**Kick-off memo: heavy-duty under-ride jacking AGV, 60 t**

Makers of large machines shift half-built units between halls with cranes and hired trailers, and wait days for both. They want a driverless battery vehicle that creeps under a loaded steel pallet, jacks it up and carries it off. We plan 20 a year.

**Load and pallet**
- 60 t. Its centre lies up to 50 mm across and 100 mm along from the middle, and 1.5 m above the floor.
- The pallet exists: 4,710 x 2,260 mm, underside at 720 mm, 2,650 mm clear between its legs.
- Enter with 30 mm free above and 100 mm each side. Carry with the feet at least 50 mm up.
- Reach carrying height within 20 s, with the corners level within 3 mm.

**Vehicle**
- At most 6.5 m long over everything, and 12 t.
- At least 15 m/min loaded. It must also travel sideways and turn on the spot.
- Humps of 25 mm under any wheel must not unload the others.
- One charge lasts 8 hours, with half the distance run empty. Site chargers give 96 V, 200 A.
- With a dead battery the load stays up, can be lowered by hand, and the vehicle can be towed.
- Halls and open yard, rain included. ISO 3691-4 applies.

**Money and means**
Build cost should stay under €240,000, and tooling under €15,000 in all. We are a heavy-vehicle builder with plate, welding, machining, paint and assembly shops. Foundries, forges, moulders, extruders, gear cutters, platers, heat treaters, hydraulic and electrical suppliers and board houses are all within reach.

## Design

## What 70 tonnes does to eight contact patches

With about 10 t of vehicle, 70 t rolls. Centred, that is 8.75 t on each of eight wheels. With the load 50 mm across and 100 mm along, the heaviest corner of a three-point suspension carries 20.3 t, or 10.1 t a wheel. A polyurethane wheel of 440 x 220 mm carries 11 t. Even at the 12 t mass limit, four wheels would take 18 t each, so there are eight.

## Everything under 720 mm

The body is 2,250 x 5,600 mm and 680 mm high. Treads on its end covers reach 681.5 mm. The wheels need 440 mm, plus 40 mm for suspension travel. A lifting deck 160 mm deep above them would leave 40 mm for strut and steering bearing. So the deck lies between the wheel sets, which stand 1,200 x 3,900 mm apart.

| Question | Options | Decision |
|---|---|---|
| Steering | Four single wheels with steering motors; four twin-wheel sets steered by speed difference | Twin sets: 18 t a wheel rules out the first, and four steering drives are saved |
| Lifting | Raise the whole body on its struts; separate deck on jacks | Deck: the struts have room for only ±40 mm |
| Jack drive | Electric screws; hydraulic cylinders | Cylinders: the struts need oil anyway, so one pump serves both |
| Levelling | Flow divider; a valve and sensor per jack | Valve and sensor: 3 % divider error is 6 mm over the 200 mm stroke |
| Battery | Lead-acid; lithium iron phosphate | Lithium: 34 kWh at 30 Wh/kg of lead is 1.1 t against 420 kg, a third of our mass margin |

## Jacks that only push

The off-centre load puts 170 kN on the worst jack, and the deck adds 4 kN. On a 125 mm bore that is 14.2 MPa; the pump's relief stands at 20 MPa. At 20 L/min the four rise at 6.8 mm/s, so the 110 mm to carrying height takes 16 s.

Spherical heads tilt and slip, so the rods carry thrust, and from the side only the friction of greased faces. Four corner posts on eight acetal pads take side loads into the frame. Shims set 0.5 mm of play after frame and deck have been measured.

Counterbalance valves hold the load without power. A hand pump opens their bypasses, and at 1 L/min a jack the deck sinks at 1.4 mm/s.

## A strut hidden between two wheels

Each set hangs on a 160 mm plunger. Its cylinder nests inside the slewing ring and reaches down between the wheels, because there is no height above them. The heaviest strut carries about 194 kN, or 97 bar; its relief opens at 130.

The two left struts share oil, so the vehicle stands on three points and uneven ground does not unload a wheel. Each axle also rocks ±4° on 60 mm pins. A 25 mm hump under one wheel, over the 520 mm track, asks for 2.8°. The pins' bronze bushes see 98 kN on 60 x 44 mm, or 37 MPa.

The height allows only 123 mm between the plunger's guide strips at mid-stroke. Emergency braking gives 30 kN at the floor, which becomes 30 x 558/123 = 136 kN on the lower strip, about 25 MPa. At full extension the strips are 83 mm apart, and that rises to 202 kN and 38 MPa; resin-fabric strips are usually allowed about 100.

## Turning without a steering motor

Each wheel has a 4 kW motor inside the axle tube and a 104:1 hub reducer. At 1,500 rpm that gives 19.9 m/min. Rolling at 2 % needs 14 kN; the wheels give 8 x 2,300/0.22 = 84 kN rated.

Steering on the spot is harder. Scrub of 0.7 x 99 kN x 0.2 m/4 per wheel, plus rolling, asks for about 8 kN m a set. Opposed wheels give 5.4 kN m rated and 10.9 at peak. Full-load steering is therefore a short-time duty. The 5,000 N m reducers cover the 4,600 N m peak.

Two taper roller bearings straddle each wheel's load, their middle 6 mm from the wheel's. A crossed-roller slewing ring joins yoke and strut. The sets turn ±120°; sideways travel needs 90°.

## Plate for the frame, patterns for the hubs

Twenty a year and the tooling limit rule out press tools and forging dies. Only hub and spindle, 160 of each a year, earn wooden patterns.

| Pieces | Material | Process and what it asks |
|---|---|---|
| Beams, bridges, wheel pads | S355 | Cut plate, welded; seats faced afterwards |
| Skirts, doors, end covers | S235 | Laser, folding or punching; simple outlines |
| Lifting deck | S355 | 20 mm plate on hollow sections; posts milled after welding |
| Jack barrels, strut cylinders | S355 | Turned and honed; seals enter over cones |
| Rods, plungers | C45 | Turned, ground, chromed |
| Hubs | Ductile iron | Sand cast; bearing seats ground in one holding |
| Spindles | G42CrMo4 | Sand cast, quenched and tempered, turned, ground |
| Rocker pins | 42CrMo4 | Turned, induction hardened, ground |
| Bushes, guide sleeves | Phosphor bronze | Turned, seat and bore in one chucking |
| Manifolds | C45 | Sawn bar, drilled from six sides |
| Slide pads | Acetal | Sawn flat bar |
| Box panels and lids | 6061-T6 | Laser |
| Motion controller | FR4 | Four-layer board |

Main beams are boxes 250 x 400 mm, with 15 mm webs and 25 mm flanges. The bridge webs run through the crossbeams and leave them as knees. A 100 mm radius keeps the lower edge smooth, and no weld crosses it.

Wheels, motors, brakes, reducers, bearings, valves, battery, drives and sensors are bought.

## Lines that must survive ±125°

Power runs along the right beam and signals along the left. At each set, eight 7 mm cores form a loop that rolls in a drum round the strut. It is plugged at both ends, so it can be replaced alone. The plunger stays still in the frame, so steel pipe joins it to its valve. The hose linking the left struts has a burst valve at each end.

## Building it, and getting back in

1. Weld the frame, face its seats, add the skin and paint.
2. Build struts, yokes and axles on the bench, and fit them from below.
3. Lower in the jacks; fit boxes, hydraulics and harness; then the battery from above.
4. Fit sensors and doors, shim the pads and lower the deck.

Side doors reach wheels, electrics and hand pump. The battery comes out upwards, after the deck is lifted off, the price of keeping it low between the beams.

## Against the brief

- **60 t:** struts and wheels are within rating at the worst static position, and so are the jacks while they share the load as worked out above; how a stiff pallet spreads it over the four is to be tested. The frame is to be tested: I estimate 205 MPa at the bridges' lower edge under a centred load, and about 240 under the worst one.
- **Pallet entry:** met. On a level floor, with the struts at mid-stroke, there are 38 mm above; from the corner brackets to the legs there are 128 mm each side.
- **Feet 50 mm up:** met, 70 mm, once the struts are trimmed back to mid-stroke, with 90 mm of jack stroke left. Until then the heaviest strut's 2 L accumulator, charged to 75 bar, lets that corner sink by 2 L x (1 - 75/97)/201 cm² = 23 mm.
- **20 s:** to be tested; the jacks take 16 s, and trimming the struts takes about 3 s more. **Level within 3 mm:** missed while the load comes on, as the struts sink unequally, by up to the 23 mm above; they must be trimmed during the lift. At carrying height it is to be tested; the sensors are accurate to 0.5 mm.
- **Length:** met, 5.8 m over the safety edges; the deeper ones that a softer stop needs have 0.35 m to grow at each end. **Mass:** about 10 t added up; to be weighed.
- **Speed, sideways, on the spot:** 19.9 m/min and ±120° meet it. Motor heating in repeated full-load steering is to be tested.
- **25 mm humps:** met in travel; wheel loads are to be tested.
- **8 hours:** to be tested. Driven without a break at 2 % rolling resistance, 9.6 km take 21 kWh at the wheels; at 80 % efficiency, and with 0.6 kW for controls and brakes, that is about 31 of 33.6 kWh, which is little reserve. Lifts, steering on the spot and ageing cells come on top, so the buyer must be asked for the real duty, and the battery enlarged if it falls short.
- **96 V, 200 A charging:** not shown yet. There are a side plate and a socket, and 200 A is a mild 0.57 C for 350 Ah, but suppliers must confirm the ratings of contacts and cables, and the buyer that the chargers suit lithium cells.
- **Dead battery:** spring brakes and valves hold. A 24 V socket releases the brakes, and bolts lock the sets straight for towing. To be tested.
- **Rain:** sealed units and scanner roofs, but the drive box breathes through two louvred filters, whose protection against spray has to be confirmed; to be tested.
- **ISO 3691-4:** not met yet, and the rest is to be tested. Two scanners cover ends and sides, but the body has contact edges only at its ends. The scanners' beams run about 300 mm up, over the 200 mm cylinder lying on the floor that the standard wants detected, so they must sit lower. Loaded and moving sideways, the pallet's legs lead the body and shade the scanners, so before release each long side needs sensors that together see people past all three of its legs. Their places have to be worked out, and must keep the 100 mm free at entry.
- **Cost:** not costed; quotes must show whether it stays under €240,000, and the tooling under €15,000. Speed-difference steering, one pump and plate construction serve it. Besides welding fixtures and drilling jigs, two wooden patterns and a small embossing tool for the end covers are the only tooling.

One more weak spot: an emergency stop brakes at 1.7 m/s². With the load's centre at 1.5 m, the worst wheel briefly sees about 12.3 t in lengthways travel and 13.6 t in sideways travel, over its 11 t rating; sideways, its strut also just reaches the 130 bar relief. Even for a 0.2 s stop I can't accept that: before release every emergency stop, power failure included, must be softened to 0.4 m/s², which leaves 10.1 + 3.5 x 0.4/1.7 = 10.9 t on that wheel. That is only 1 % under its rating, and 1 t more of vehicle would use it up, so the weighed mass and the measured braking must confirm it, or the wheels must be rated higher. It also holds only while the load's centre lies within 50 mm across and 100 mm along of the deck's: at 75 and 150 mm the wheel would see 10.84 + 0.82 = 11.7 t. The struts' pressure sensors must therefore refuse a load that lies further off, and the vehicle must park anew. The spring brakes alone make the 1.7 m/s²: 8 x 32 N m x 104/0.22 m is 121 kN, on 70 t. A ramp in the drives therefore doesn't cover a power failure, and how the brakes can close gently yet hold the parked vehicle has to be worked out. The stop takes 0.14 m plus the reaction time: all sensor fields must allow for that, and the end edges, now 55 mm deep, must be made deep enough to yield as far. Between the lip's lower edge and the scanners' brackets they have only about 140 mm of height, and far less once the scanners sit lower. A foam block much deeper than its height would fold up or down, so their form has to be worked out too. None of these changes is in the model yet: it still has the 55 mm end edges and the scanners at 300 mm, and lacks the sensors along the long sides and the softer stop with its wider sensor fields.

design.py (build123d, millimetres) builds the pieces and their assembly, and ends with product, the parts list, where each made piece names the folder of its shop programs. Part 1 of 6:

FILE: design.py
"""Heavy under-ride jacking AGV, 60 t: four twin-wheel differential sets and a lifting deck on four jacks, under a loaded pallet.

x runs across, y along the vehicle with the front at -y, z up from the floor.
"""

import math
from collections import defaultdict

from build123d import *


# Body
WIDTH, LENGTH, DECK_Z = 2250, 5600, 680
DECK_T, DECK_PANEL = 5, 1260
TREAD_L, TREAD_W, TREAD_H = 30, 6, 1.5
TREAD_PITCH, TREAD_COUNT = 56, (39, 21)  # embossed, coarser than rolled checker plate
CHANNEL_H, CHANNEL_W, CHANNEL_T = 230, 80, 8
SIDE_CHANNEL_T = 12  # its web backs the lifting deck's pads
POST, POST_T = 120, 6
SKIRT_Z, SKIRT_T, SKIRT_INSET, SKIRT_R = 110, 6, 4, 8
LIP_OUT, LIP_H, LIP_DEEP = 45, 50, 145
DOOR, DOOR_GAP, DOOR_MARGIN, DOOR_POST, DOOR_POST_T = 960, 2, 20, 80, 8
WHEEL_DOOR_Y, CENTRE_DOOR_Y = 1925, 230
OPERATOR_DOOR = 1420  # wide enough for the drive box's lid
POCKET_Y, POCKET_Z, POCKET_W, POCKET_H, POCKET_R, POCKET_DEEP = 2542, 293, 184, 131, 75, 170
TOP_Z = DECK_Z - DECK_T
CHANNEL_Z = TOP_Z - CHANNEL_H
BAND_Z = TOP_Z - CHANNEL_H / 2
CHAMFER = POST / math.sqrt(2)
INNER_X, INNER_Y = WIDTH / 2 - CHANNEL_W, LENGTH / 2 - CHANNEL_W
SKIRT_X, SKIRT_Y, SKIRT_H = WIDTH / 2 - SKIRT_INSET, LENGTH / 2 - SKIRT_INSET, CHANNEL_Z - SKIRT_Z
LIP_Z = SKIRT_Z + LIP_H
SKIRT_END = WHEEL_DOOR_Y - DOOR / 2

# Fittings on the body
LAMP_L, LAMP_H, LAMP_T, LAMP_SCREWS, LAMP_X, LAMP_Y, LAMP_UP = 245, 30, 20, 200, 725, 2445, 4
CAMERA, CAMERA_X, CAMERA_UP = (52, 48, 16), 898, 14
TOW_PLATE, TOW_Z, TOW_T, TOW_LUG_W, TOW_LUG_R, TOW_REACH, TOW_GAP, TOW_PIN = (290, 100), 553, 12, 240, 36, 95, 55, 40
EDGE_H, EDGE_OUT, EDGE_RAIL, EDGE_SCREWS = 48, 55, 10, [-1050, -630, -210, 210, 630, 1050]
EDGE_SCREW_Z, EDGE_CABLE_X = SKIRT_Z + 18, 60
STOP_FLANGE, STOP_FLATS, STOP_T, STOP_BORE, STOP_DEEP, STOP_SEAT, STOP_SCREWS = 90, 80, 4, 44, 20, 50, 52
SHELF_T, SHELF_W, ANTENNA_SHELF_W, SHELF_REACH, SHELF_BACK, SHELF_SCREWS = 5, 76, 96, 140, 48, 56  # they stay behind the safety edge
SCANNER_Z, ROOF_Z, ANTENNA_Z, SHELF_SEAT, SHELF_UP = 254, 380, 622, 92, 34
GROMMET_D, GROMMET_UP = 14, 27
SCANNER, SCANNER_H, SCANNER_DOME, SCANNER_SCREWS, ANTENNA_D, ANTENNA_H = 65, 34, 50, 48, 94, 30
ANTENNA_BASE, SEAT_SOCKET, LENS_L, EDGE_CAP, SEAM = 10, 12, 180, 25, 1  # SEAM: the joint beside a lens, an end cap or a radome
CHARGER, CHARGER_Y, CHARGER_Z, CHARGER_SCREWS = (320, 236, 32), 175, 298, (250, 200)
PANEL_Z, SCREEN_Y, KEY_Y, RELEASE_Y = 290, 460, 280, -560  # the operator's door
SUPPLY_Y, SUPPLY_Z = 900, 255  # charging socket and isolator, in the fixed skirts beside that door
SCREEN, SCREEN_CUT, SCREEN_SCREWS = (226, 172), (192, 138), (210, 156)  # 7 inch panel

# Frame
SET_X, SET_Y = 600, 1950  # the steering axes
FRAME_Z, FLANGE_T, WEB_T = 160, 25, 15
BEAM_X, BEAM_W, BEAM_H = 435, 250, 400
OPENING_Y, CROSS_W, END_BEAM_Y = 1400, 100, 2450
BAY_Y, BAY_WALL_H, OUTRIGGER_H, SEAT_T = 800 - FLANGE_T / 2, 285, 340, 40
BRIDGE_W, BRIDGE_L, BRIDGE_Z, PAD_T, WINDOW = 580, 900, 510, 25, 524
KNEE_L, KNEE_FOOT, KNEE_R = 150, 20, 100  # a bridge's webs run through the crossbeam at its full height, and leave it as knees
PIPE_WINDOW, UNION_WINDOW = (400, 400), (90, 80)  # a hand and a spanner reach the strut's pipe union through the bridge's sole, and turn in its pad
FACED, SEAT_BORE, WELD_SLOT, DRAIN_D = 2, 100, (120, 24), 20  # FACED: depth of the seats that are milled after welding
DUCT_Z, DUCT_PITCH, DUCT_D, OVERPASS_Z, HOSE_Z, SET_CABLE_Z = 495, 70, 40, 534, 464, 571
HOSE_DUCT_D, END_DUCT_D, BRIDGE_SLOT, BRIDGE_SLOT_Z = 70, 60, (100, 64, 30), 587  # the slot is short and round-ended, because the web beside it carries the strut's shear
PLUG_Y, BATTERY_DUCT_Z, CHARGE_ZS = 675, 235, (SUPPLY_Z, 330)  # where the battery's own cables pass the main beams
CROSS_DUCT, PUMP_DUCT, OUTLET_YS, OUTLET_Z = (735, 332), (-735, 438), (-350, -270), 310  # cables cross the vehicle beyond the battery's ends
CABLE_BAR_YS, LEDGE_Y, LEDGE_L, CABLE_BAR_Z, CABLE_BAR_T = (810, 1240), 330, 100, 473, 8  # the harness is tied to these, clear of the battery's way up
TRAY_W, TRAY_SCREW_X, TRAY_SCREW_YS = 760, 355, [280 * k - 700 for k in range(6)]
PASSAGE, PASSAGE_Z = (300, 220, 25), 455  # through the crossbeam, for cables and hoses
ROD_HOSE, CAP_HOSE = (900, 440), (1315, 248)  # y and z at which a jack's hoses pass the main beam
BEAM_IN, BEAM_OUT = BEAM_X - BEAM_W / 2, BEAM_X + BEAM_W / 2
FLOOR_Z, SEAT_Z, PAD_Z = FRAME_Z + WEB_T, FRAME_Z + SEAT_T, TOP_Z - PAD_T
CELL_L = OPENING_Y - BAY_Y - FLANGE_T / 2
CELL_Y, BAY_L, BAY_X = OPENING_Y - CELL_L / 2, 2 * BAY_Y - FLANGE_T, (BEAM_OUT + INNER_X) / 2
BRIDGE_WEB_X, DIAPHRAGM_X = (BRIDGE_W - FLANGE_T) / 2, BEAM_OUT - WEB_T / 2  # in line with the webs beyond the crossbeam

# Wheel sets
WHEEL_D, WHEEL_W, WHEEL_U, TREAD_T, RIM_BORE, WEB_U, WHEEL_WEB = 440, 220, 260, 30, 310, 233, 25
AXLE_Z = WHEEL_D / 2
SPRING, STEER, ROCK, RATIO = 40, 120, 4, 104
STEER_STOP = STEER + 5  # the limit switches act first
# Stations along the axle, from the middle of the set
CARRIER_D, CARRIER_BORE, CARRIER_U, SPIGOT_D, SPINDLE_PCD = 273, 223, 145, 225, 248
CARRIER_FLAT, CARRIER_FLAT_U = 15, 118  # the strut's cylinder reaches down into this flat
MOTOR_D, MOTOR_BACK, MOTOR_U, MOTOR_SPIGOT, MOTOR_PCD, MOTOR_SHAFT, SOCKET_R = 200, 73, 163, 130, 165, 24, 88  # IEC B14 face
BRAKE_D, BRAKE_BACK, BRAKE_PCD, RESOLVER_D, RESOLVER_BACK = 148, 18, 132, 50, 6
FLANGE_U, BOSS_U, SHOULDER_U, BEARING_U, THREAD_U, SPLINE_U, SPINDLE_U = 185, 197, 218, 290, 306, 326, 352
SPINDLE_WEB_D, BOSS_FILLET, SHOULDER_FILLET, MOTOR_SCREW_SUNK = 226, 6, 2, 13
SEAL_D, SEAL_W, SPINDLE_BORE, NECK_D, SPLINE = 100, 12, 40, 62, (2.5, 28)
BEARING_BORE, BEARING_D, BEARING_T, BEARING_B, BEARING_C = 80, 140, 28.25, 26, 22  # 30216
CONE_SEAT, CUP_SEAT = BEARING_BORE - 0.02, BEARING_D - 0.05  # g6 and P6: the hub turns, so the cones slide on, and the nut clamps them to their spacer
SPACER_D, SPACER_L = 92, BEARING_U - SHOULDER_U - 2 * BEARING_B
SUN_SEAL, SUN_SEAL_U, OIL_PLUG_PCD = (38, 52, 7), MOTOR_U + 6, 100  # DIN 3760; it shuts the oil off from motor and brake
HUB_BACK, HUB_FLANGE_U, HUB_U, HUB_FLANGE, HUB_PILOT, WHEEL_PCD = 205, 213, 294, 270, 210, 240
REDUCER_D, REDUCER_FLANGE, REDUCER_U, REDUCER_PCD = 168, 16, 432, 188
# Rocker
PIN_D, BUSH_D, BUSH_L, BUSH_FLANGE, BOSS_D, BOSS_FROM, BOSS_TO = 60, 70, 44, 2.5, 100, 90, 136.8
BUSH_TIGHT, BUSH_PLAY = 0.09, 0.1  # the bore closes by most of the interference
CHEEK_V, CHEEK_T, CHEEK_R, CHEEK_TOP, KEEPER_D, KEEPER_T, KEEPER_PCD = 140, 50, 115, 200, 140, 12, 86
CHEEK_FACED, CHEEK_FACED_TO, THRUST_WASHER = 3, 60, (75, 3.5)  # the fork is faced inside after welding, and washers set 0.4 of end play
DOWEL_U, DOWEL_D, DOWEL_L, DOWEL_ROOM = 82, 30, 75, 22.5  # four dowels end the tilt; the keeper flanges trap them
DOWEL_HOLE = DOWEL_D + 4 * DOWEL_U * math.sin(math.radians(ROCK / 2))
ENTRY_U, ENTRY_V, ENTRY_D, ENTRY_FLOOR, ENTRY_SEAL, LEAD_BOX = 62.5, 100, 31, 28, (58, 40), (31, 24, 20)  # a motor's cable comes down into the carrier here
# Steering
YOKE_Z, YOKE_T, YOKE_PILOT, YOKE_D, YOKE_BORE, LUG_W, LUG_R = 464, 27, 3, 440, 256, 30, 255
SLEW_BORE, SLEW_RACE, SLEW_H, SLEW_STEP, SLEW_INNER_PCD, SLEW_OUTER_PCD = 260, 345, 40, 5, 290, 400
MODULE, RING_TEETH, PINION_TEETH, BACKLASH = 2.5, 176, 18, 0.1
PINION_R, PINION_Z, PINION_W, PINION_L = MODULE * (RING_TEETH + PINION_TEETH) / 2, 494, 20, 38
STOP_POST_R, STOP_POST_D, STOP_POST_L, ARM_W, ARM_R, DOUBLER_T = 246, 40, 66, 130, 280, 15
SWITCH_SPREAD = STEER_STOP - STEER + math.degrees(math.asin(STOP_POST_D / 2 / STOP_POST_R))
LOCK_FROM, LOCK_W, LOCK_T, LOCK_BOLT = 185, 36, 20, 50  # for towing, a bolt in this arm is run up into the stop post
CORE, CORE_PITCH, CORE_CLAMP, CORE_CLAMP_R, CORE_CLAMP_SCREWS = 7, 16, (14, 58, 27), 163, 44  # eight flexible cores cross the steering joint; CORE_PITCH: at their plugs
DRUM_Z, DRUM_T, DRUM_FLOOR_T, DRUM_SCREWS = 372, 2, 4, (196, 224)  # their loop rolls in this drum
DRUM_GAP, DRUM_NOTCH, DRUM_NOTCH_H = 36, 48, 20  # degrees that are open for the cores, and that are notched for each cheek's weld
DRUM_CLAMP, DRUM_CLAMP_Y, DRUM_CLAMP_SCREW = (24, 32, 33), 104, (-103, 96)  # it grips the cores where they leave the drum
TAIL_D, TAIL_BEND, TAIL_HOLE = 15, 45, 30  # a motor's short leads pass the cheek, into the yoke's box
YOKE_BOX, YOKE_BOX_Z, YOKE_BOX_SCREWS = (110, 164, 60), 370, 128
MOTOR_BOX, MOTOR_BOX_Y, MOTOR_BOX_SCREWS = (160, 100, 92), -230, 194  # on the bridge's inner web
GUIDE_AT, ENCODER_AT, STOP_AT = 45, 135, 315  # degrees round the torque plate
LUG_SPREAD = STEER_STOP + math.degrees(math.asin((LUG_W + STOP_POST_D) / 2 / STOP_POST_R))
# Suspension
MOUNT_D, MOUNT_T, MOUNT_PCD, MOUNT_BOSS, MOUNT_H, PIPE_SLOT = 500, 28, 450, 380, 50, (30, 24)
PLUNGER_D, PLUNGER_L, PLUNGER_HEAD, PLUNGER_SPIGOT, PLUNGER_PCD = 160, 207, 36, 64, 120
CHAMBER_D, BAND_W, BAND_T, LAND_GAP = 178, 30, 1.5, 0.4  # the plunger's head runs in the chamber, and is the lower stop
CAP_THREAD, CAP_MOUTH, CAP_IN, CAP_RING, CAP_D, CAP_T = 180, 182, 22, (177.2, 5.5, 9.5), 200, 4
CAP_LEAD, CAP_LEAD_L, BACKUP_T = 1, 3, 1.5  # the O-rings of caps and jack glands have a back-up ring on their dry side, in the plain bore
SEAL_LEAD, SEAL_LEAD_L = 1.4, 4  # seals meet their bores and rods on cones of under 20 degrees
TORQUE_T, TORQUE_D, TORQUE_BORE, SLEW_SEAT, GUIDE_R, GUIDE_D, SLEEVE_D, SLEEVE_L, SLEEVE_ROOM, GAUGE_R = 20, 350, 212, 362, 300, 36, 58, 48, 24, 300
GUIDE_THREAD, GUIDE_IN = 24, 27  # the guide shafts take the steering stop's torque into the mount flange
CYLINDER_D, CYLINDER_L, CYLINDER_FLANGE, FLANGE_PCD, FLANGE_SINK_D, FLANGE_SUNK, NOTCH_W, NOTCH_R = 210, 230, 266, 236, 19, 6, 36, 108
MOUNT_Z = PAD_Z + FACED - MOUNT_T
TORQUE_Z = YOKE_Z + YOKE_T + SLEW_H + SLEW_STEP - FACED
CYLINDER_TOP = MOUNT_Z - SPRING
CYLINDER_Z = CYLINDER_TOP - CYLINDER_L
FLANGE_SEAT = TORQUE_Z + TORQUE_T - FACED - CYLINDER_Z
CHAMBER_L = MOUNT_Z - PLUNGER_L + PLUNGER_HEAD + SPRING - CYLINDER_Z
GUIDE_L, GUIDE_PLAY = MOUNT_Z - (TORQUE_Z + SLEEVE_ROOM - SPRING) + 3, 0.4
ACCUMULATOR_X, ACCUMULATOR_D, ACCUMULATOR_H, STRUT_VALVE, STRUT_SCREWS = 300, 167, 196, (130, 70, 100), (100, 22)
STRUT_PORTS, STRUT_FEED_Y, STRUT_SIDE, STRUT_PLUGS = (30, 72), -14, 34, 62  # depths of the valve's upper and lower ports; place of its side ports, and of its coil and sensor
NIPPLE_D, NIPPLE_BORE, NIPPLE_L, NIPPLE_FROM, NIPPLE_IN, UNION_L, VALVE_UNION_L = 21.3, 13.8, 254, 17, 13, 50, 40
PIPE_D, PIPE_WALL, PIPE_BEND, PIPE_IN, PIPE_DROP_Y, BURST_VALVE_L = 18, 2, 36, 15, 365, 70
PIPE_Z, UNION_Y = MOUNT_Z + PIPE_SLOT[1] / 2, NIPPLE_FROM + NIPPLE_L - NIPPLE_IN
PIPE_FROM, PIPE_TO = UNION_Y + UNION_L - PIPE_IN, END_BEAM_Y - SET_Y - STRUT_VALVE[1] / 2 - VALVE_UNION_L + PIPE_IN
PIPE_DROP = (SET_X - ACCUMULATOR_X, PIPE_Z - CHANNEL_Z + STRUT_PORTS[0])

# Lift
SLIDE, SLIDE_Z, SLIDE_PLAY, SLIDE_SCREWS, DECK_POST_L = (80, 15, 80), 610, 0.5, 40, 290  # the deck's corner posts run on acetal pads
LIFT_W, LIFT_L = 2 * (INNER_X - SLIDE[1] - SLIDE_PLAY), 2 * (OPENING_Y - SLIDE[1] - SLIDE_PLAY)
LIFT_T, LIFT_TUBE, LIFT_WALL, LIFTED = 20, 90, 8, 110
DECK_POST, POST_FACED, POST_COLLAR = 100, 5, 8  # the posts are faced after welding, and the pads stand on shims of that thickness
LIFT_INNER, RAIL_LENGTH = LIFT_W - 2 * DECK_POST, LIFT_L - 2 * DECK_POST
POST_X, POST_Y, SENSING_EDGE, EYE_BOLT = (LIFT_INNER + LIFT_TUBE) / 2, (RAIL_LENGTH + LIFT_TUBE) / 2, (30, 6), (600, 780)
LIFT_DEEP, LIFT_RIBS, LIFT_TIES = 140, (930, POST_Y), (-465, 0, 465)
JACK_X, JACK_Y, BORE, ROD_D, STROKE = 750, 1100, 125, 90, 200
BASE_D, BASE_T, BASE_H, BASE_PCD, BASE_PORT, BARREL_D, BARREL_L, GLAND_PCD = 236, 25, 69, 200, 50, 165, 295, 146
PISTON_H, PISTON_RECESS, PISTON_REST, BALL_FLOAT, GLAND_IN, GLAND_OUT, BARREL_PORT = 50, 4, 5, 1.5, 40, 35, 262
BALL_D, BALL_R, BALL_RIM, HEAD_D, HEAD_H, HEAD_PCD, RETAINER_T, SENSOR_R = 120, 120, 10, 200, 50, 160, 10, 140
REEL, REEL_R, REEL_SCREWS, REEL_PLUG, REEL_NOSE, WIRE_EYE = (60, 44, 60), 150, 80, 14, 16, 36  # a draw-wire sensor reads each jack, so its head may float
BALL_SLIP, BALL_ROOM, SADDLE_SCREW = 3, 3, (28, 12, 42, 8)  # the ball slips 3 on its rod, and tilts 1.4 degrees in the room of its pad; shoulder and head
GLAND_SCREWS, BARREL_WELD, PISTON_RING = 16, 10, (20, 3)
GLAND_BORE, HONED_L, BORE_LEAD_L = 128, 246, 5.5  # the port opens into the wider end, and a 15 degree cone leads the piston's seal on from there
SQUEEZE = 1.2  # of the rod and piston seals
G_HALF, G_THREE_QUARTERS = (20.955, 1.814), (26.441, 1.814)  # ISO 228 pipe threads
JACK_Z = SEAT_Z - FACED
PISTON_Z = JACK_Z + BASE_H + PISTON_REST + LIFTED
HEAD_Z = DECK_Z + LIFTED - LIFT_T - HEAD_H
ROD_L = HEAD_Z + BALL_FLOAT - (PISTON_Z + PISTON_H - PISTON_RECESS)

# Hydraulics and electrics
MANIFOLD, MANIFOLD_Y, STATIONS = (200, 100, 100), 1130, (-66, -22, 22, 66)
PORT_A, PORT_P, PORT_B, PORT_T = 81.7, 66, 50, 20  # heights on the manifold: ports 4, 3, 2 and 1 of the C-10-4 cavity
GALLERY_D, GALLERY_Y, WORK_WAY_D, TANK_WAY_D = 13, 20, 6, 10
PACK_X, PACK_Y, PACK_PLATE, PACK_FEET, BUFFER_H = -810, -460, (400, 620, 8), (340, 580), 25
BATTERY, BATTERY_SCREWS, BATTERY_EYES, SOCKET_OUT, DATA_PLUG = (400, 1420, 375), (220, 1370), 500, 4, (-165, 270)
CHARGE_SWITCH, CHARGE_SWITCH_AT, CHARGE_SWITCH_SCREWS, CHARGE_POLES = (90, 110, 190), (930, -700), 110, 32
# Each box hangs on its main beam and opens to its door: its z points to the door, and its x down.
BOX_Z, BOX_W, BOX_DEEP, BOX_T, BOX_PLATE_T, LID_T, GASKET, PILLAR_X = 300, 240, 270, 4, 8, 5, (12, 3, 1), 100  # GASKET: width, thickness, squeeze
DRIVE_SPAN, DRIVE_PILLARS, CONTROL_SPAN, CONTROL_PILLARS = (-500, 620), (-470, -105, 245, 595), (-632, 140), (-608, -245, 118)
UNIT_Z, LID_Z = BOX_T + BOX_PLATE_T, BOX_DEEP + GASKET[1] - GASKET[2]
UNIT_H, POST_H, UNIT_FEET, BUS_PLUGS = 130, 10, 200, 10
MOTOR_PLUG_X, FEED_X, BUS_PLUG_X, PLUS_X, MINUS_X, AISLE_Z, FEED_Z = -65, -40, -15, 25, 65, 225, 250
DRIVE_YS = [k * DUCT_PITCH for k in range(-4, 5)]  # the pump's drive comes first
SWITCH_YS, POLE, CONVERTER_Y, BAR_W, BAR_T, LUG = (350, 420, 490), 18, -365, 30, 10, (23, 5, 65)  # LUG: barrel, palm, reach
FILTER, FILTER_BORE, FILTER_SCREWS, FILTER_YS = (204, 204, 70), 170, (170, 170), (-290, 420)
SLOTS, TRUNK_SLOTS = [(1 - n) * DUCT_PITCH for n in range(10)], (0, 3, 4, 5, 7, 9)  # places on the rail, and those whose cables run to the ends
RAIL_X, RAIL_L, RAIL_SCREWS, MODULE_H, MODULE_ROWS, RISER_ZS, CROSS_ZS = -32, 700, (-320, 0, 320), 100, (-65, 1), (165, 195), (222, 250)
BOARD, BOARD_AT, BOARD_SCREWS, STANDOFF_H = (100, 70, 1.6), (66, -310), (90, 60), 10
BOARD_PLUGS = [(x, -27) for x in (-28, 0, 28)]  # 24 V, the drives' CAN, the sensors' CAN

# Pallet and its load
PALLET_W, PALLET_L, PALLET_Y, PALLET_H, PALLET_FLANGE, PALLET_WALL, PALLET_T = 2260, 4710, 100, 200, 75, 10, 6
LEG_X, LEG_W, LEG_D, LEG_PITCH, LEG_WALL, FOOT_CLEAR = 1395, 140, 120, 1975, 8, 70
FOOT, GUSSET, EYE_D, EYE_IN = (236, 206, 15), (42, 105, 10), 70, 110
PALLET_Z = DECK_Z + LIFTED
LOAD_Z = PALLET_Z + PALLET_H + PALLET_T
SLAB, TALL_WEIGHT, SHORT_WEIGHT, SKID = (1100, 2040, 510), (980, 970, 845), (880, 750, 790), 88

PITCH = {3: 0.5, 4: 0.7, 5: 0.8, 6: 1, 8: 1.25, 10: 1.5, 12: 1.75, 16: 2, 20: 2.5, 24: 3}  # ISO 261 coarse
CLEAR = {3: 3.4, 4: 4.5, 5: 5.5, 6: 6.6, 8: 9, 10: 11, 12: 13.5, 16: 17.5, 20: 22}  # ISO 273 medium
CAP_HEAD = {3: (5.5, 2.5), 4: (7, 3), 5: (8.5, 4), 6: (10, 5), 8: (13, 6), 10: (16, 8), 12: (18, 10), 16: (24, 14), 20: (30, 17)}  # ISO 4762
HEX_HEAD = {16: (24, 10), 20: (30, 12.5)}  # ISO 4017
UP, DOWN, RIGHT, LEFT, BACK, FRONT = (0, 0, 1), (0, 0, -1), (1, 0, 0), (-1, 0, 0), (0, 1, 0), (0, -1, 0)
ON_BASE = (Align.CENTER, Align.CENTER, Align.MIN)
ON_EDGE = (Align.CENTER, Align.MIN)
ROUND = "round"


# ---------------------------------------------------------------- features

FEATURES = []  # the blank, bends, holes and threads of the piece that is being built


def polar(radius, degrees):
    return radius * math.cos(math.radians(degrees)), radius * math.sin(math.radians(degrees))


def circle_of(pcd, count, z, start=0):
    return [(*polar(pcd / 2, start + 360 * k / count), z) for k in range(count)]


def corners(size, z, at=(0, 0)):
    return [(at[0] + sx * size[0] / 2, at[1] + sy * size[1] / 2, z) for sy in (-1, 1) for sx in (-1, 1)]


def toward(point, way):
    return Location(Plane(point, z_dir=way))


def plate(sketch, t):
    """A flat blank, t thick, on the XY plane."""
    FEATURES.append(dict(kind="plate", sketch=sketch, t=t))
    extrude(sketch, amount=t, dir=UP)


def flange(edge, width, angle, radius, t, sketch, flat=None):
    """Bends a flange up from an edge, whose y points off the sheet. Gives the flange's own place, as bent and in the flat."""
    k = 0.38 if radius <= t else 0.43 if radius <= 3 * t else 0.5
    allowance, flat = math.radians(angle) * (radius + k * t), flat or edge
    bent = edge * Pos(0, 0, t + radius) * Rot(angle, 0, 0) * Pos(0, 0, -t - radius)
    with BuildSketch(Plane.XZ) as cut:
        Rectangle(width, t, align=ON_EDGE)
    add(edge * Solid.revolve(cut.sketch.face(), angle, Axis((0, 0, t + radius), RIGHT)))
    add(bent * Solid.extrude(sketch.face(), (0, 0, t)))
    FEATURES.append(dict(kind="flange", flat=flat, width=width, angle=angle, radius=radius, k=k, allowance=allowance, sketch=sketch))
    return bent, flat * Pos(0, allowance, 0)


def rectangle(w, h, align=ON_EDGE):
    with BuildSketch() as sketch:
        Rectangle(w, h, align=align)
    return sketch.sketch


def turned(*points, dome=None):
    """Revolves (r, z), (r, z, chamfer) or (r, z, radius, ROUND) corners about z. dome: the edge that leaves this corner is an arc of that radius."""
    outline, fillets = [], {}
    for before, (r, z, *bevel), after in zip(points[-1:] + points[:-1], points, points[1:] + points[:1]):
        here = Vector(r, z)
        if ROUND in bevel:
            fillets[len(outline)] = here - Vector(*before[:2])
        outline += [here + (Vector(*other[:2]) - here).normalized() * bevel[0] for other in (before, after)] if bevel else [here]
    outline = [(round(p.X, 4), round(p.Y, 4)) for p in outline]
    with BuildSketch(Plane.XZ) as section:
        with BuildLine():
            for k, (a, b) in enumerate(zip(outline, outline[1:] + outline[:1])):
                if k in fillets:
                    TangentArc(a, b, tangent=fillets[k])
                elif dome and math.dist(a, dome[0]) < 1e-3:
                    RadiusArc(a, b, dome[1])
                else:
                    Line(a, b)
        make_face()
    FEATURES.append(dict(kind="turned", outline=outline, dome=dome, fillets=list(fillets)))
    revolve(section.sketch, Axis.Z)


def groove(r, floor, start, end):
    return [(r, start), (floor, start), (floor, end), (r, end)]


def ring(bore, d, start, end):
    turned((bore / 2, start), (d / 2, start), (d / 2, end), (bore / 2, end))


def sink(points, way, steps):
    """Takes a round tool, given as (radius, depth) steps, out of the piece at each point."""
    section = Face(Wire.make_polygon([(0, 0, 0), *[(r, 0, depth) for r, depth in steps], (0, 0, steps[-1][1])][:None if steps[-1][0] else -1]))
    tool = Solid.revolve(section, 360, Axis.Z)
    add([toward(p, way) * tool for p in points], mode=Mode.SUBTRACT)


def point_of(d):
    return d / 2 / math.tan(math.radians(59))


def drill(points, d, depth, way=DOWN, blind=False, counterbore=None, countersink=None):
    mouth = [(counterbore[0] / 2, 0), (counterbore[0] / 2, counterbore[1]), (d / 2, counterbore[1])] if counterbore else [(d / 2, 0)]
    if countersink:
        mouth = [(countersink / 2, 0), (d / 2, (countersink - d) / 2)]
    sink(points, way, mouth + [(d / 2, depth)] + [(0, depth + point_of(d))] * blind)
    FEATURES.append(dict(kind="hole", points=points, way=way, d=d, depth=depth, blind=blind, counterbore=counterbore, countersink=countersink))


def core_of(d, pitch):
    return round((d - pitch) * 4) / 4 if d - pitch > 13 else round((d - pitch) * 20) / 20


def tap(points, d, depth, way=DOWN, blind=False, pitch=None, drilled=None, spotface=None):
    """Tapped holes. A blind one is drilled three pitches deeper, or as deep as drilled says."""
    pitch = pitch or PITCH[d]
    core, drilled = core_of(d, pitch), drilled or depth + 3 * pitch * blind
    mouth = [(spotface[0] / 2, 0), (spotface[0] / 2, spotface[1]), (d / 2, spotface[1])] if spotface else [(d / 2, 0)]
    sink(points, way, mouth + [(d / 2, depth)] + [(core / 2, depth), (core / 2, drilled)] * (drilled > depth) + [(0, drilled + point_of(core))] * blind)
    FEATURES.append(dict(kind="hole", points=points, way=way, d=core, depth=drilled, blind=blind, counterbore=spotface, tap=d, pitch=pitch, tap_depth=depth))
    for p in points:
        thread(False, d, pitch, Vector(p) + Vector(way) * (spotface[1] if spotface else 0), Vector(p) + Vector(way) * depth)


def thread(male, d, pitch, start, end):
    FEATURES.append(dict(kind="thread", male=male, d=d, pitch=pitch, start=tuple(start), end=tuple(end)))


def stud(d, length, pitch=None):
    """A male thread that hangs from the origin."""
    turned((0, -length), (d / 2, -length, 0.6), (d / 2, 0), (0, 0))
    thread(True, d, pitch or PITCH[d], (0, 0, -length), (0, 0, 0))


def hexagon(af, start, end, mode=Mode.ADD):
    with BuildSketch(Plane.XY.offset(start)) as sketch:
        RegularPolygon(af / 2, 6, major_radius=False)
    extrude(sketch.sketch, amount=end - start, mode=mode)


def block(size, at=(0, 0, 0), radius=0, mode=Mode.ADD):
    with BuildSketch(Plane(at)) as sketch:
        RectangleRounded(*size[:2], radius) if radius else Rectangle(*size[:2])
    extrude(sketch.sketch, amount=size[2], mode=mode)


def peg(points, d, length, way=UP, mode=Mode.ADD):
    add([toward(p, way) * Solid.make_cylinder(d / 2, length) for p in points], mode=mode)


def teeth(module, count, backlash):
    """Involute teeth of 20 degrees, the first on +x."""
    pitch_r, involute = module * count / 2, lambda a: math.tan(a) - a
    base, tip, root = pitch_r * math.cos(math.radians(20)), pitch_r + module, pitch_r - 1.25 * module
    half = lambda r: math.degrees((math.pi / 2 - backlash / module) / count + involute(math.radians(20)) - involute(math.acos(min(base / r, 1))))
    foot = max(base, root)
    at = lambda r, side: polar(r, side * half(r))
    with BuildLine() as tooth:
        for side in (-1, 1):
            ThreePointArc(*[at(r, side) for r in (foot, (foot + tip) / 2, tip)])
            if root < foot:
                Line(at(root, side), at(foot, side))
        Line(at(tip, -1), at(tip, 1))
        Line(at(root, 1), polar(root, 360 / count - half(root)))
    return Face(Wire([edge.rotate(Axis.Z, 360 * k / count) for k in range(count) for edge in tooth.edges()]))


def channel(h, w, wall, length, mitre):
    """A channel along x, its back on the XY plane and length long there; mitred ends reach further at the flange tips."""
    with BuildSketch(Plane.YZ) as section:
        Rectangle(h, w, align=ON_EDGE)
        with Locations((0, wall)):
            Rectangle(h - 2 * wall, w, align=ON_EDGE, mode=Mode.SUBTRACT)
    extrude(section.sketch, amount=length / 2 + w, both=True)
    for s in (1, -1):
        split(bisect_by=Plane((s * length / 2, 0, 0), z_dir=(-s, 0, math.tan(math.radians(mitre)))))
    FEATURES.append(dict(kind="sawn", axis="X", section=dict(type="channel", w=h, h=w, wall=wall), start=-length / 2, end=length / 2, bevel=mitre))


def tube(w, h, wall, length, radius):
    """A rectangular hollow section that stands on the XY plane."""
    with BuildSketch() as section:
        RectangleRounded(w, h, radius)
        RectangleRounded(w - 2 * wall, h - 2 * wall, radius - wall, mode=Mode.SUBTRACT) if radius > wall else Rectangle(w - 2 * wall, h - 2 * wall, mode=Mode.SUBTRACT)
    extrude(section.sketch, amount=length)
    FEATURES.append(dict(kind="sawn", axis="Z", section=dict(type="box", w=w, h=h, wall=wall, r=radius), start=0, end=length, bevel=0))


def sawn_bar(w, h, length, bevel=0):
    """Flat or square bar that stands on the XY plane; bevelled ends reach further at +y."""
    block((w, h, length + 2 * h), (0, 0, -h))
    for z, inward in ((0, 1), (length, -1)):
        split(bisect_by=Plane((0, 0, z), z_dir=(0, math.tan(math.radians(bevel)), inward)))
    FEATURES.append(dict(kind="sawn", axis="Z", section=dict(type="rect", w=w, h=h), start=0, end=length, bevel=bevel))


def plain_plate(w, h, t, align=(Align.CENTER, Align.CENTER)):
    with BuildPart() as part:
        plate(rectangle(w, h, align), t)
    return part.part


def plain_tube(w, h, wall, length):
    with BuildPart() as part:
        tube(w, h, wall, length, 1.5 * wall)
    return part.part


# ---------------------------------------------------------------- frame

def make_main_flange():
    return plain_plate(BEAM_W, 2 * OPENING_Y, FLANGE_T)


def make_main_sole():
    """The battery's tray laps under its edge at -x."""
    with BuildPart() as sole:
        plate(rectangle(BEAM_W, 2 * OPENING_Y, Align.CENTER), FLANGE_T)
        tap([(TRAY_SCREW_X - BEAM_X, y, FLANGE_T) for y in TRAY_SCREW_YS], 12, FLANGE_T)
    return sole.part


def pillars(ys, z):
    return [(s * PILLAR_X, y, z) for s in (-1, 1) for y in ys]


# Cable ducts and hose ducts as (y, z), in the right beam and in the left one
JACK_DUCTS = [(s * y, z) for s in (-1, 1) for y, z in (ROD_HOSE, CAP_HOSE)]
CABLE_DUCTS = {1: [*[(y, DUCT_Z) for y in DRIVE_YS[1:]], (-PLUG_Y, BATTERY_DUCT_Z), (PLUG_Y, BATTERY_DUCT_Z), PUMP_DUCT], -1: [*[(-SLOTS[n], DUCT_Z) for n in TRUNK_SLOTS], PUMP_DUCT]}
HOSE_DUCTS = {1: [*JACK_DUCTS, CROSS_DUCT, (-PLUG_Y, CHARGE_ZS[1])], -1: [*JACK_DUCTS, CROSS_DUCT, (PLUG_Y, CHARGE_ZS[0]), *[(y, OUTLET_Z) for y in OUTLET_YS]]}


def beam_web(side, pillar_ys):
    foot = FRAME_Z + FLANGE_T
    with BuildSketch() as outline:
        Rectangle(2 * OPENING_Y, BEAM_H - 2 * FLANGE_T, align=ON_EDGE)
        for ducts, d in ((CABLE_DUCTS, DUCT_D), (HOSE_DUCTS, HOSE_DUCT_D)):
            with Locations(*[(y, z - foot) for y, z in ducts[side]]):
                Circle(d / 2, mode=Mode.SUBTRACT)
    with BuildPart() as web:
        plate(outline.sketch, WEB_T)
        tap([(side * y, BOX_Z - x - foot, z) for x, y, z in pillars(pillar_ys, WEB_T)], 8, WEB_T)
    return web.part


def make_main_web():
    return beam_web(1, DRIVE_PILLARS)


def make_pump_web():
    return beam_web(-1, CONTROL_PILLARS)


def diaphragm(w, h, t=WEB_T):
    with BuildSketch() as outline:
        Rectangle(w, h, align=ON_EDGE)
        with Locations((0, h / 2)):
            Circle(w / 5, mode=Mode.SUBTRACT)  # vents the box
    with BuildPart() as part:
        plate(outline.sketch, t)
    return part.part


def make_main_diaphragm():
    return diaphragm(BEAM_W - 2 * WEB_T, BEAM_H - 2 * FLANGE_T)


def make_cross_diaphragm():
    return diaphragm(CROSS_W - 2 * WEB_T, TOP_Z - FRAME_Z - 2 * FLANGE_T, FLANGE_T)


def make_end_diaphragm():
    return diaphragm(CROSS_W - 2 * WEB_T, CHANNEL_H - 2 * FLANGE_T, FLANGE_T)


def make_cross_flange():
    return plain_plate(2 * INNER_X, CROSS_W, FLANGE_T)


CROSS_FOOT, CROSS_H = FRAME_Z + FLANGE_T, TOP_Z - FRAME_Z - 2 * FLANGE_T
OUTER_PANEL = INNER_X - SET_X - BRIDGE_W / 2


def with_passage(width):
    with BuildSketch() as outline:
        Rectangle(width, CROSS_H, align=ON_EDGE)
        with Locations((0, PASSAGE_Z - CROSS_FOOT)):
            RectangleRounded(*PASSAGE, mode=Mode.SUBTRACT)
    return outline.sketch


def make_cross_web():
    with BuildPart() as web:
        plate(with_passage(2 * INNER_X), WEB_T)
        tap([(s * POST_X + t * SLIDE_SCREWS / 2, SLIDE_Z - CROSS_FOOT, WEB_T) for s in (-1, 1) for t in (-1, 1)], 6, WEB_T)
    return web.part


def make_passage_panel():
    """The panels close a crossbeam between the bridges' webs."""
    with BuildPart() as panel:
        plate(with_passage(2 * SET_X - BRIDGE_W), WEB_T)
    return panel.part


def make_bridge_panel():
    return plain_plate(BRIDGE_W - 2 * FLANGE_T, CROSS_H, WEB_T, ON_EDGE)


def make_outer_panel():
    return plain_plate(OUTER_PANEL, CROSS_H, WEB_T, ON_EDGE)


SIDE_LAMP_DUCT, SPEAKER_X = 970, 720


def make_end_web():
    return plain_plate(2 * INNER_X, CHANNEL_H - 2 * FLANGE_T, WEB_T, ON_EDGE)


def make_end_closer():
    """The outer web of an end beam. It is welded along its edges, and to the diaphragms through the slots."""
    foot = CHANNEL_Z + FLANGE_T
    with BuildSketch() as outline:
        Rectangle(2 * INNER_X, CHANNEL_H - 2 * FLANGE_T, align=ON_EDGE)
        with Locations(*[(s * SIDE_LAMP_DUCT, BAND_Z + LAMP_UP - foot) for s in (-1, 1)]):
            Circle(END_DUCT_D / 2, mode=Mode.SUBTRACT)
        with Locations(*[(s * SET_X + t * BRIDGE_WEB_X, BAND_Z - foot) for s in (-1, 1) for t in (-1, 1)]):
            SlotOverall(*WELD_SLOT, rotation=90, mode=Mode.SUBTRACT)
    with BuildPart() as web:
        plate(outline.sketch, WEB_T)
    return web.part


END_SOLE_SCREWS = dict(valve=[(s * ACCUMULATOR_X + t * STRUT_SCREWS[0], STRUT_SCREWS[1]) for s in (-1, 1) for t in (-1, 1)], junction=[(-92, 0), (92, 0)], speaker=[(SPEAKER_X - 62, 0), (SPEAKER_X + 62, 0)])


def make_end_sole():
    with BuildPart() as sole:
        plate(rectangle(2 * INNER_X, CROSS_W, Align.CENTER), FLANGE_T)
        tap([(x, -y, FLANGE_T) for x, y in END_SOLE_SCREWS["valve"]], 10, FLANGE_T)
        tap([(x, y, FLANGE_T) for x, y in END_SOLE_SCREWS["junction"] + END_SOLE_SCREWS["speaker"]], 8, FLANGE_T)
    return sole.part


def make_bay_wall():
    return plain_plate(2 * BEAM_IN, BAY_WALL_H, FLANGE_T, ON_EDGE)


def make_outrigger():
    return plain_plate(INNER_X - BEAM_OUT, OUTRIGGER_H, FLANGE_T, ON_EDGE)


def make_jack_web():
    return plain_plate(CELL_L, OUTRIGGER_H, WEB_T, ON_EDGE)


SEAT_W = SET_X + BRIDGE_W / 2 - WEB_T - BEAM_OUT
JACK_SEAT, PAD_SEAT, PAD_ARM = BASE_D + 4, MOUNT_D + 10, 80  # the faced seats
SEAT_CLAMPS, PAD_CLAMPS = corners((180, 400), SEAT_T), corners((400, 600), PAD_T)  # hold the plates while they are faced, and drain them


def make_jack_seat():
    """The jack's axis is the origin; the main beam lies at -x."""
    with BuildSketch() as outline:
        with Locations((BEAM_OUT + SEAT_W / 2 - JACK_X, 0)):
            Rectangle(SEAT_W, CELL_L)
        Circle(SEAT_BORE / 2, mode=Mode.SUBTRACT)
    with BuildPart() as seat:
        plate(outline.sketch, SEAT_T)
        drill(SEAT_CLAMPS, CLEAR[6], SEAT_T)
        peg([(0, 0, SEAT_T)], JACK_SEAT, FACED, DOWN, Mode.SUBTRACT)
        tap(circle_of(BASE_PCD, 8, SEAT_T - FACED, 22.5), 16, SEAT_T - FACED)
        tap([(-REEL_R, s * REEL_SCREWS / 2, SEAT_T) for s in (-1, 1)], 6, 15, blind=True)
    return seat.part


def make_wheel_pad():
    with BuildSketch() as outline:
        Rectangle(BRIDGE_W, BRIDGE_L)
        Circle(MOUNT_BOSS / 2 + 2, mode=Mode.SUBTRACT)
        with Locations((0, MOUNT_D / 2)):
            RectangleRounded(*UNION_WINDOW, 20, align=ON_EDGE, mode=Mode.SUBTRACT)
    with BuildSketch() as seat:
        Circle(PAD_SEAT / 2)
        SlotCenterToCenter(2 * GUIDE_R, PAD_ARM, rotation=GUIDE_AT)
    with BuildPart() as pad:
        plate(outline.sketch, PAD_T)
        drill(PAD_CLAMPS, CLEAR[6], PAD_T)
        extrude(seat.sketch, amount=FACED, mode=Mode.SUBTRACT)
        tap(circle_of(MOUNT_PCD, 16, FACED, 11.25), 20, PAD_T - FACED, UP)
    return pad.part


def make_bridge_web():
    """Its x runs from the steering axis to the vehicle's end, and its y up from the floor. Its root is a diaphragm of the crossbeam.
    Its lower edge is in tension: it runs from the knee to the end beam with no weld across it."""
    end, root, knee = BRIDGE_L / 2, WEB_T - CROSS_W - BRIDGE_L / 2, KNEE_L - BRIDGE_L / 2
    with BuildSketch() as outline:
        Polygon((root, CROSS_FOOT), (KNEE_FOOT - end, CROSS_FOOT), (knee, BRIDGE_Z), (end, BRIDGE_Z), (end, PAD_Z), (root, PAD_Z), align=None)
        fillet(outline.vertices().sort_by_distance((knee, BRIDGE_Z, 0))[0], KNEE_R)
        with Locations((0, BRIDGE_SLOT_Z)):
            RectangleRounded(*BRIDGE_SLOT, mode=Mode.SUBTRACT)
        with Locations((-end - CROSS_W / 2, CROSS_FOOT + CROSS_H / 2)):
            Circle(DRAIN_D / 2, mode=Mode.SUBTRACT)  # vents the box
    with BuildPart() as web:
        plate(outline.sketch, FLANGE_T)
        tap([(MOTOR_BOX_Y + s * MOTOR_BOX_SCREWS / 2, BRIDGE_SLOT_Z, FLANGE_T) for s in (-1, 1)], 6, FLANGE_T)
    return web.part


def make_knee_sole():
    return plain_plate(BRIDGE_W - 2 * FLANGE_T, KNEE_L, FLANGE_T, ON_EDGE)


def make_bridge_sole():
    """It lies between the webs, from the strut's window to the end beam."""
    with BuildSketch() as outline:
        with Locations((0, WINDOW / 2)):
            Rectangle(BRIDGE_W - 2 * FLANGE_T, (BRIDGE_L - WINDOW) / 2, align=ON_EDGE)
        RectangleRounded(*PIPE_WINDOW, 20, align=ON_EDGE, mode=Mode.SUBTRACT)
    with BuildPart() as sole:
        plate(outline.sketch, FLANGE_T)
    return sole.part


TRAY_SCREWS = [(s * TRAY_SCREW_X, y, 0) for s in (-1, 1) for y in TRAY_SCREW_YS]


def drained_floor(w, long):
    with BuildSketch() as outline:
        Rectangle(w, long)
        with GridLocations(2 * BEAM_IN - 100, long - 100, 2, 2):
            Circle(DRAIN_D / 2, mode=Mode.SUBTRACT)
    return outline.sketch


def make_battery_tray():
    with BuildPart() as tray:
        plate(drained_floor(TRAY_W, BAY_L), WEB_T)
        tap(corners(BATTERY_SCREWS, WEB_T), 12, WEB_T)
        drill(TRAY_SCREWS, CLEAR[12], WEB_T, UP)
    return tray.part


def slotted_bar(length):
    with BuildSketch() as outline:
        Rectangle(length, 50)
        with GridLocations(40, 0, int(length - 20) // 40, 1):
            SlotOverall(26, 12, mode=Mode.SUBTRACT)
    with BuildPart() as bar:
        plate(outline.sketch, CABLE_BAR_T)
    return bar.part


def make_cable_bar():
    return slotted_bar(2 * BEAM_IN)


def make_cable_ledge():
    return slotted_bar(LEDGE_L)


MANIFOLD_SCREWS, VALVE_BOX_Y = (88, 48), 900


def make_cell_floor():
    with BuildPart() as floor:
        plate(drained_floor(2 * BEAM_IN, CELL_L), WEB_T)
        drill(corners(MANIFOLD_SCREWS, WEB_T, (0, MANIFOLD_Y - CELL_Y)), CLEAR[8], WEB_T)
        tap([(0, VALVE_BOX_Y - CELL_Y + s * 52, WEB_T) for s in (-1, 1)], 8, WEB_T)
    return floor.part


def charge_switch_feet(side):
    x, y = CHARGE_SWITCH_AT
    return [(side * (x - BAY_X), side * y + s * CHARGE_SWITCH_SCREWS / 2, WEB_T) for s in (-1, 1)]


def make_drive_floor():
    with BuildPart() as floor:
        plate(rectangle(INNER_X - BEAM_OUT, BAY_L, Align.CENTER), WEB_T)
        tap(charge_switch_feet(1), 8, WEB_T)
    return floor.part


def make_control_floor():
    with BuildPart() as floor:
        plate(rectangle(INNER_X - BEAM_OUT, BAY_L, Align.CENTER), WEB_T)
        tap(charge_switch_feet(-1), 8, WEB_T)
        tap(corners(PACK_FEET, WEB_T, (PACK_X + BAY_X, PACK_Y)), 10, WEB_T)
    return floor.part


# ---------------------------------------------------------------- skin

def lamp_holes(places, wall):
    tap([(x + s * LAMP_SCREWS / 2, LAMP_UP, wall) for x in places for s in (-1, 1)], 5, wall)
    drill([(x, LAMP_UP, wall) for x in places], 12, wall)


def make_side_channel():
    with BuildPart() as part:
        channel(CHANNEL_H, CHANNEL_W, SIDE_CHANNEL_T, 2 * (INNER_Y - CHAMFER), 45)
        lamp_holes((-LAMP_Y, LAMP_Y), SIDE_CHANNEL_T)
        tap([(s * POST_Y + t * SLIDE_SCREWS / 2, SLIDE_Z - BAND_Z, SIDE_CHANNEL_T) for s in (-1, 1) for t in (-1, 1)], 6, SIDE_CHANNEL_T)  # for the deck's pads
    return part.part


def make_end_channel():
    with BuildPart() as part:
        channel(CHANNEL_H, CHANNEL_W, CHANNEL_T, 2 * (INNER_X - CHAMFER), 45)
        lamp_holes((-LAMP_X, LAMP_X), CHANNEL_T)
        drill([(CAMERA_X + s * 18, CAMERA_UP, CHANNEL_T) for s in (-1, 1)], CLEAR[5], CHANNEL_T)
        drill([(CAMERA_X, CAMERA_UP, CHANNEL_T)], 12, CHANNEL_T)
    return part.part


def post(antenna):
    """The outer face looks to -y."""
    face, mid = -POST / 2, CHANNEL_H / 2
    with BuildPart() as part:
        tube(POST, POST, POST_T, CHANNEL_H, 3)
        drill([(0, face, mid)], STOP_SEAT, POST_T, BACK)
        tap([(x, face, mid + z) for x, z, _ in corners((STOP_SCREWS, STOP_SCREWS), 0)], 4, POST_T, BACK)
        if antenna:
            tap([(s * SHELF_SCREWS / 2, face, ANTENNA_Z + SHELF_UP - CHANNEL_Z) for s in (-1, 1)], 6, POST_T, BACK)
            drill([(0, face, ANTENNA_Z + GROMMET_UP - CHANNEL_Z)], GROMMET_D, POST_T, BACK)
    return part.part


def make_corner_post():
    return post(False)


def make_antenna_post():
    return post(True)

def pocket_outline(grow=0):
    with BuildSketch() as outline:
        Rectangle(POCKET_W + 2 * grow, POCKET_H + grow, align=ON_EDGE)
        fillet(outline.vertices().group_by(Axis.Y)[-1], POCKET_R + grow)
    return outline.sketch


def make_end_wall():
    """Front, both chamfers and the returns along the sides. The outer face lies on the XY plane; +x is the scanner's corner."""
    high, setback = CHANNEL_Z - LIP_Z, (SKIRT_R + SKIRT_T) * math.tan(math.radians(22.5))
    cut = CHAMFER + SKIRT_INSET * (math.sqrt(2) - 2)
    half, slant = SKIRT_X - cut - setback, cut * math.sqrt(2) - 2 * setback
    start = SKIRT_Y - cut - setback  # y at which the return leaves its bend
    side, toe = start - WHEEL_DOOR_Y - DOOR / 2, start - (LENGTH / 2 + LIP_OUT - LIP_DEEP)
    with BuildPart() as wall:
        plate(rectangle(2 * half, high, Align.CENTER), SKIRT_T)
        for s in (-1, 1):  # along a flange's x, s points up
            with BuildSketch() as back:
                Rectangle(high, side, align=ON_EDGE)
                with Locations((-s * (high + LIP_H) / 2, toe)):
                    Rectangle(LIP_H, side - toe, align=ON_EDGE)
                with Locations(Location((s * (POCKET_Z - LIP_Z - high / 2), start - POCKET_Y), -s * 90)):
                    add(pocket_outline(), mode=Mode.SUBTRACT)
            bent, flat = flange(Location((s * half, 0), -s * 90), high, 45, SKIRT_R, SKIRT_T, rectangle(high, slant))
            flange(bent * Pos(0, slant), high, 45, SKIRT_R, SKIRT_T, back.sketch, flat * Pos(0, slant))
        on_face = lambda across, z: tuple((bent * Pos(z - LIP_Z - high / 2, slant / 2 + across)).position)
        inward = tuple(Plane(bent).z_dir)
        tap([on_face(s * SHELF_SCREWS / 2, z + SHELF_UP) for s in (-1, 1) for z in (SCANNER_Z, ROOF_Z)], 6, SKIRT_T, inward)
        drill([on_face(0, SCANNER_Z + GROMMET_UP)], GROMMET_D, SKIRT_T, inward)
    return wall.part


def make_lip():
    """Its top face lies on the XY plane, and the front leg at +y."""
    long, bend = 2 * (SKIRT_X - SKIRT_T), SKIRT_R + SKIRT_T
    with BuildPart() as lip:
        plate(rectangle(long, LIP_DEEP - bend, (Align.CENTER, Align.MAX)), SKIRT_T)
        flange(Location(), long, 90, SKIRT_R, SKIRT_T, rectangle(long, LIP_H - bend))
        drill([(x, bend, LIP_Z - EDGE_SCREW_Z) for x in EDGE_SCREWS], CLEAR[6], SKIRT_T, FRONT)
        drill([(EDGE_CABLE_X, bend, LIP_Z - EDGE_SCREW_Z)], 10, SKIRT_T, FRONT)
    return lip.part


def make_lip_cap():
    return plain_plate(LIP_DEEP, LIP_H, SKIRT_T, ON_EDGE)


LONG_SKIRT, SHORT_SKIRT, PANEL_SKIRT = SKIRT_END + CENTRE_DOOR_Y - DOOR / 2, SKIRT_END - CENTRE_DOOR_Y - DOOR / 2, SKIRT_END - OPERATOR_DOOR / 2


def make_long_skirt():
    return plain_plate(LONG_SKIRT, SKIRT_H, SKIRT_T, ON_EDGE)


def make_short_skirt():
    return plain_plate(SHORT_SKIRT, SKIRT_H, SKIRT_T, ON_EDGE)


def make_panel_skirt():
    """It carries the isolator or the charging socket; the door lies at -x."""
    centre = (SUPPLY_Y - SKIRT_END + PANEL_SKIRT / 2, SUPPLY_Z - SKIRT_Z)
    with BuildSketch() as outline:
        Rectangle(PANEL_SKIRT, SKIRT_H, align=ON_EDGE)
        with Locations(centre):
            Circle(41, mode=Mode.SUBTRACT)
    with BuildPart() as skirt:
        plate(outline.sketch, SKIRT_T)
        tap(corners((80, 80), SKIRT_T, centre), 6, SKIRT_T)
    return skirt.part


def door_screws(width):
    return [(s * (width / 2 - DOOR_MARGIN), z) for s in (-1, 1) for z in (DOOR_MARGIN, SKIRT_H / 2, SKIRT_H - DOOR_MARGIN - 5)]


def make_door_post():
    """The door's screws are the y axis."""
    with BuildPart() as part:
        plate(rectangle(DOOR_POST, SKIRT_H), DOOR_POST_T)
        tap([(0, z, DOOR_POST_T) for x, z in door_screws(DOOR) if x > 0], 6, DOOR_POST_T)
    return part.part


def door_outline(width=DOOR):
    with BuildSketch() as outline:
        RectangleRounded(width - 2 * DOOR_GAP, SKIRT_H - DOOR_GAP, 2, align=ON_EDGE)
        with Locations(*door_screws(width)):
            Circle(3.5, mode=Mode.SUBTRACT)
    return outline.sketch


def make_wheel_door():
    with BuildPart() as door:
        plate(door_outline(), SKIRT_T)
    return door.part


CHARGER_ON_DOOR, CHARGER_POLES = (CENTRE_DOOR_Y - CHARGER_Y, CHARGER_Z - SKIRT_Z), 60


def make_charging_door():
    with BuildSketch() as outline:
        add(door_outline())
        with Locations(CHARGER_ON_DOOR), GridLocations(CHARGER_POLES, 0, 2, 1):
            Circle(12, mode=Mode.SUBTRACT)
        with Locations(CHARGER_ON_DOOR):
            Circle(6, mode=Mode.SUBTRACT)  # for the docking sensor's lead
    with BuildPart() as door:
        plate(outline.sketch, SKIRT_T)
        tap(corners(CHARGER_SCREWS, SKIRT_T, CHARGER_ON_DOOR), 6, SKIRT_T)
    return door.part


def on_operator_door(y):
    return y, PANEL_Z - SKIRT_Z


def make_operator_door():
    with BuildSketch() as outline:
        add(door_outline(OPERATOR_DOOR))
        with Locations(on_operator_door(SCREEN_Y)):
            Rectangle(*SCREEN_CUT, mode=Mode.SUBTRACT)
    with BuildPart() as door:
        plate(outline.sketch, SKIRT_T)
        tap(corners(SCREEN_SCREWS, SKIRT_T, on_operator_door(SCREEN_Y)), 4, SKIRT_T)
        tap([(*on_operator_door(y), SKIRT_T) for y in (KEY_Y, RELEASE_Y)], 22, SKIRT_T, pitch=1.5)
    return door.part


def make_pocket_hood():
    """The crown's outer face lies on the XY plane; the pocket runs along x."""
    crown = POCKET_W - 2 * POCKET_R
    with BuildPart() as hood:
        plate(rectangle(POCKET_DEEP, crown, Align.CENTER), SKIRT_T)
        for turn in (0, 180):
            flange(Rot(0, 0, turn) * Pos(0, crown / 2), POCKET_DEEP, 90, POCKET_R, SKIRT_T, rectangle(POCKET_DEEP, POCKET_H - POCKET_R))
    return hood.part


def make_pocket_floor():
    return plain_plate(POCKET_DEEP, POCKET_W + 2 * SKIRT_T, SKIRT_T)


def make_pocket_back():
    return plain_plate(POCKET_W + 40, CHANNEL_Z - POCKET_Z + 20, WEB_T, ON_EDGE)


def tread_places():
    across, along = TREAD_COUNT
    return [Location((TREAD_PITCH * (i - (across - 1) / 2), TREAD_PITCH * (j - (along - 1) / 2) + 14), 45 if (i + j) % 2 else -45)
            for j in range(along) for i in range(across) if j or 0 < i < across - 1]
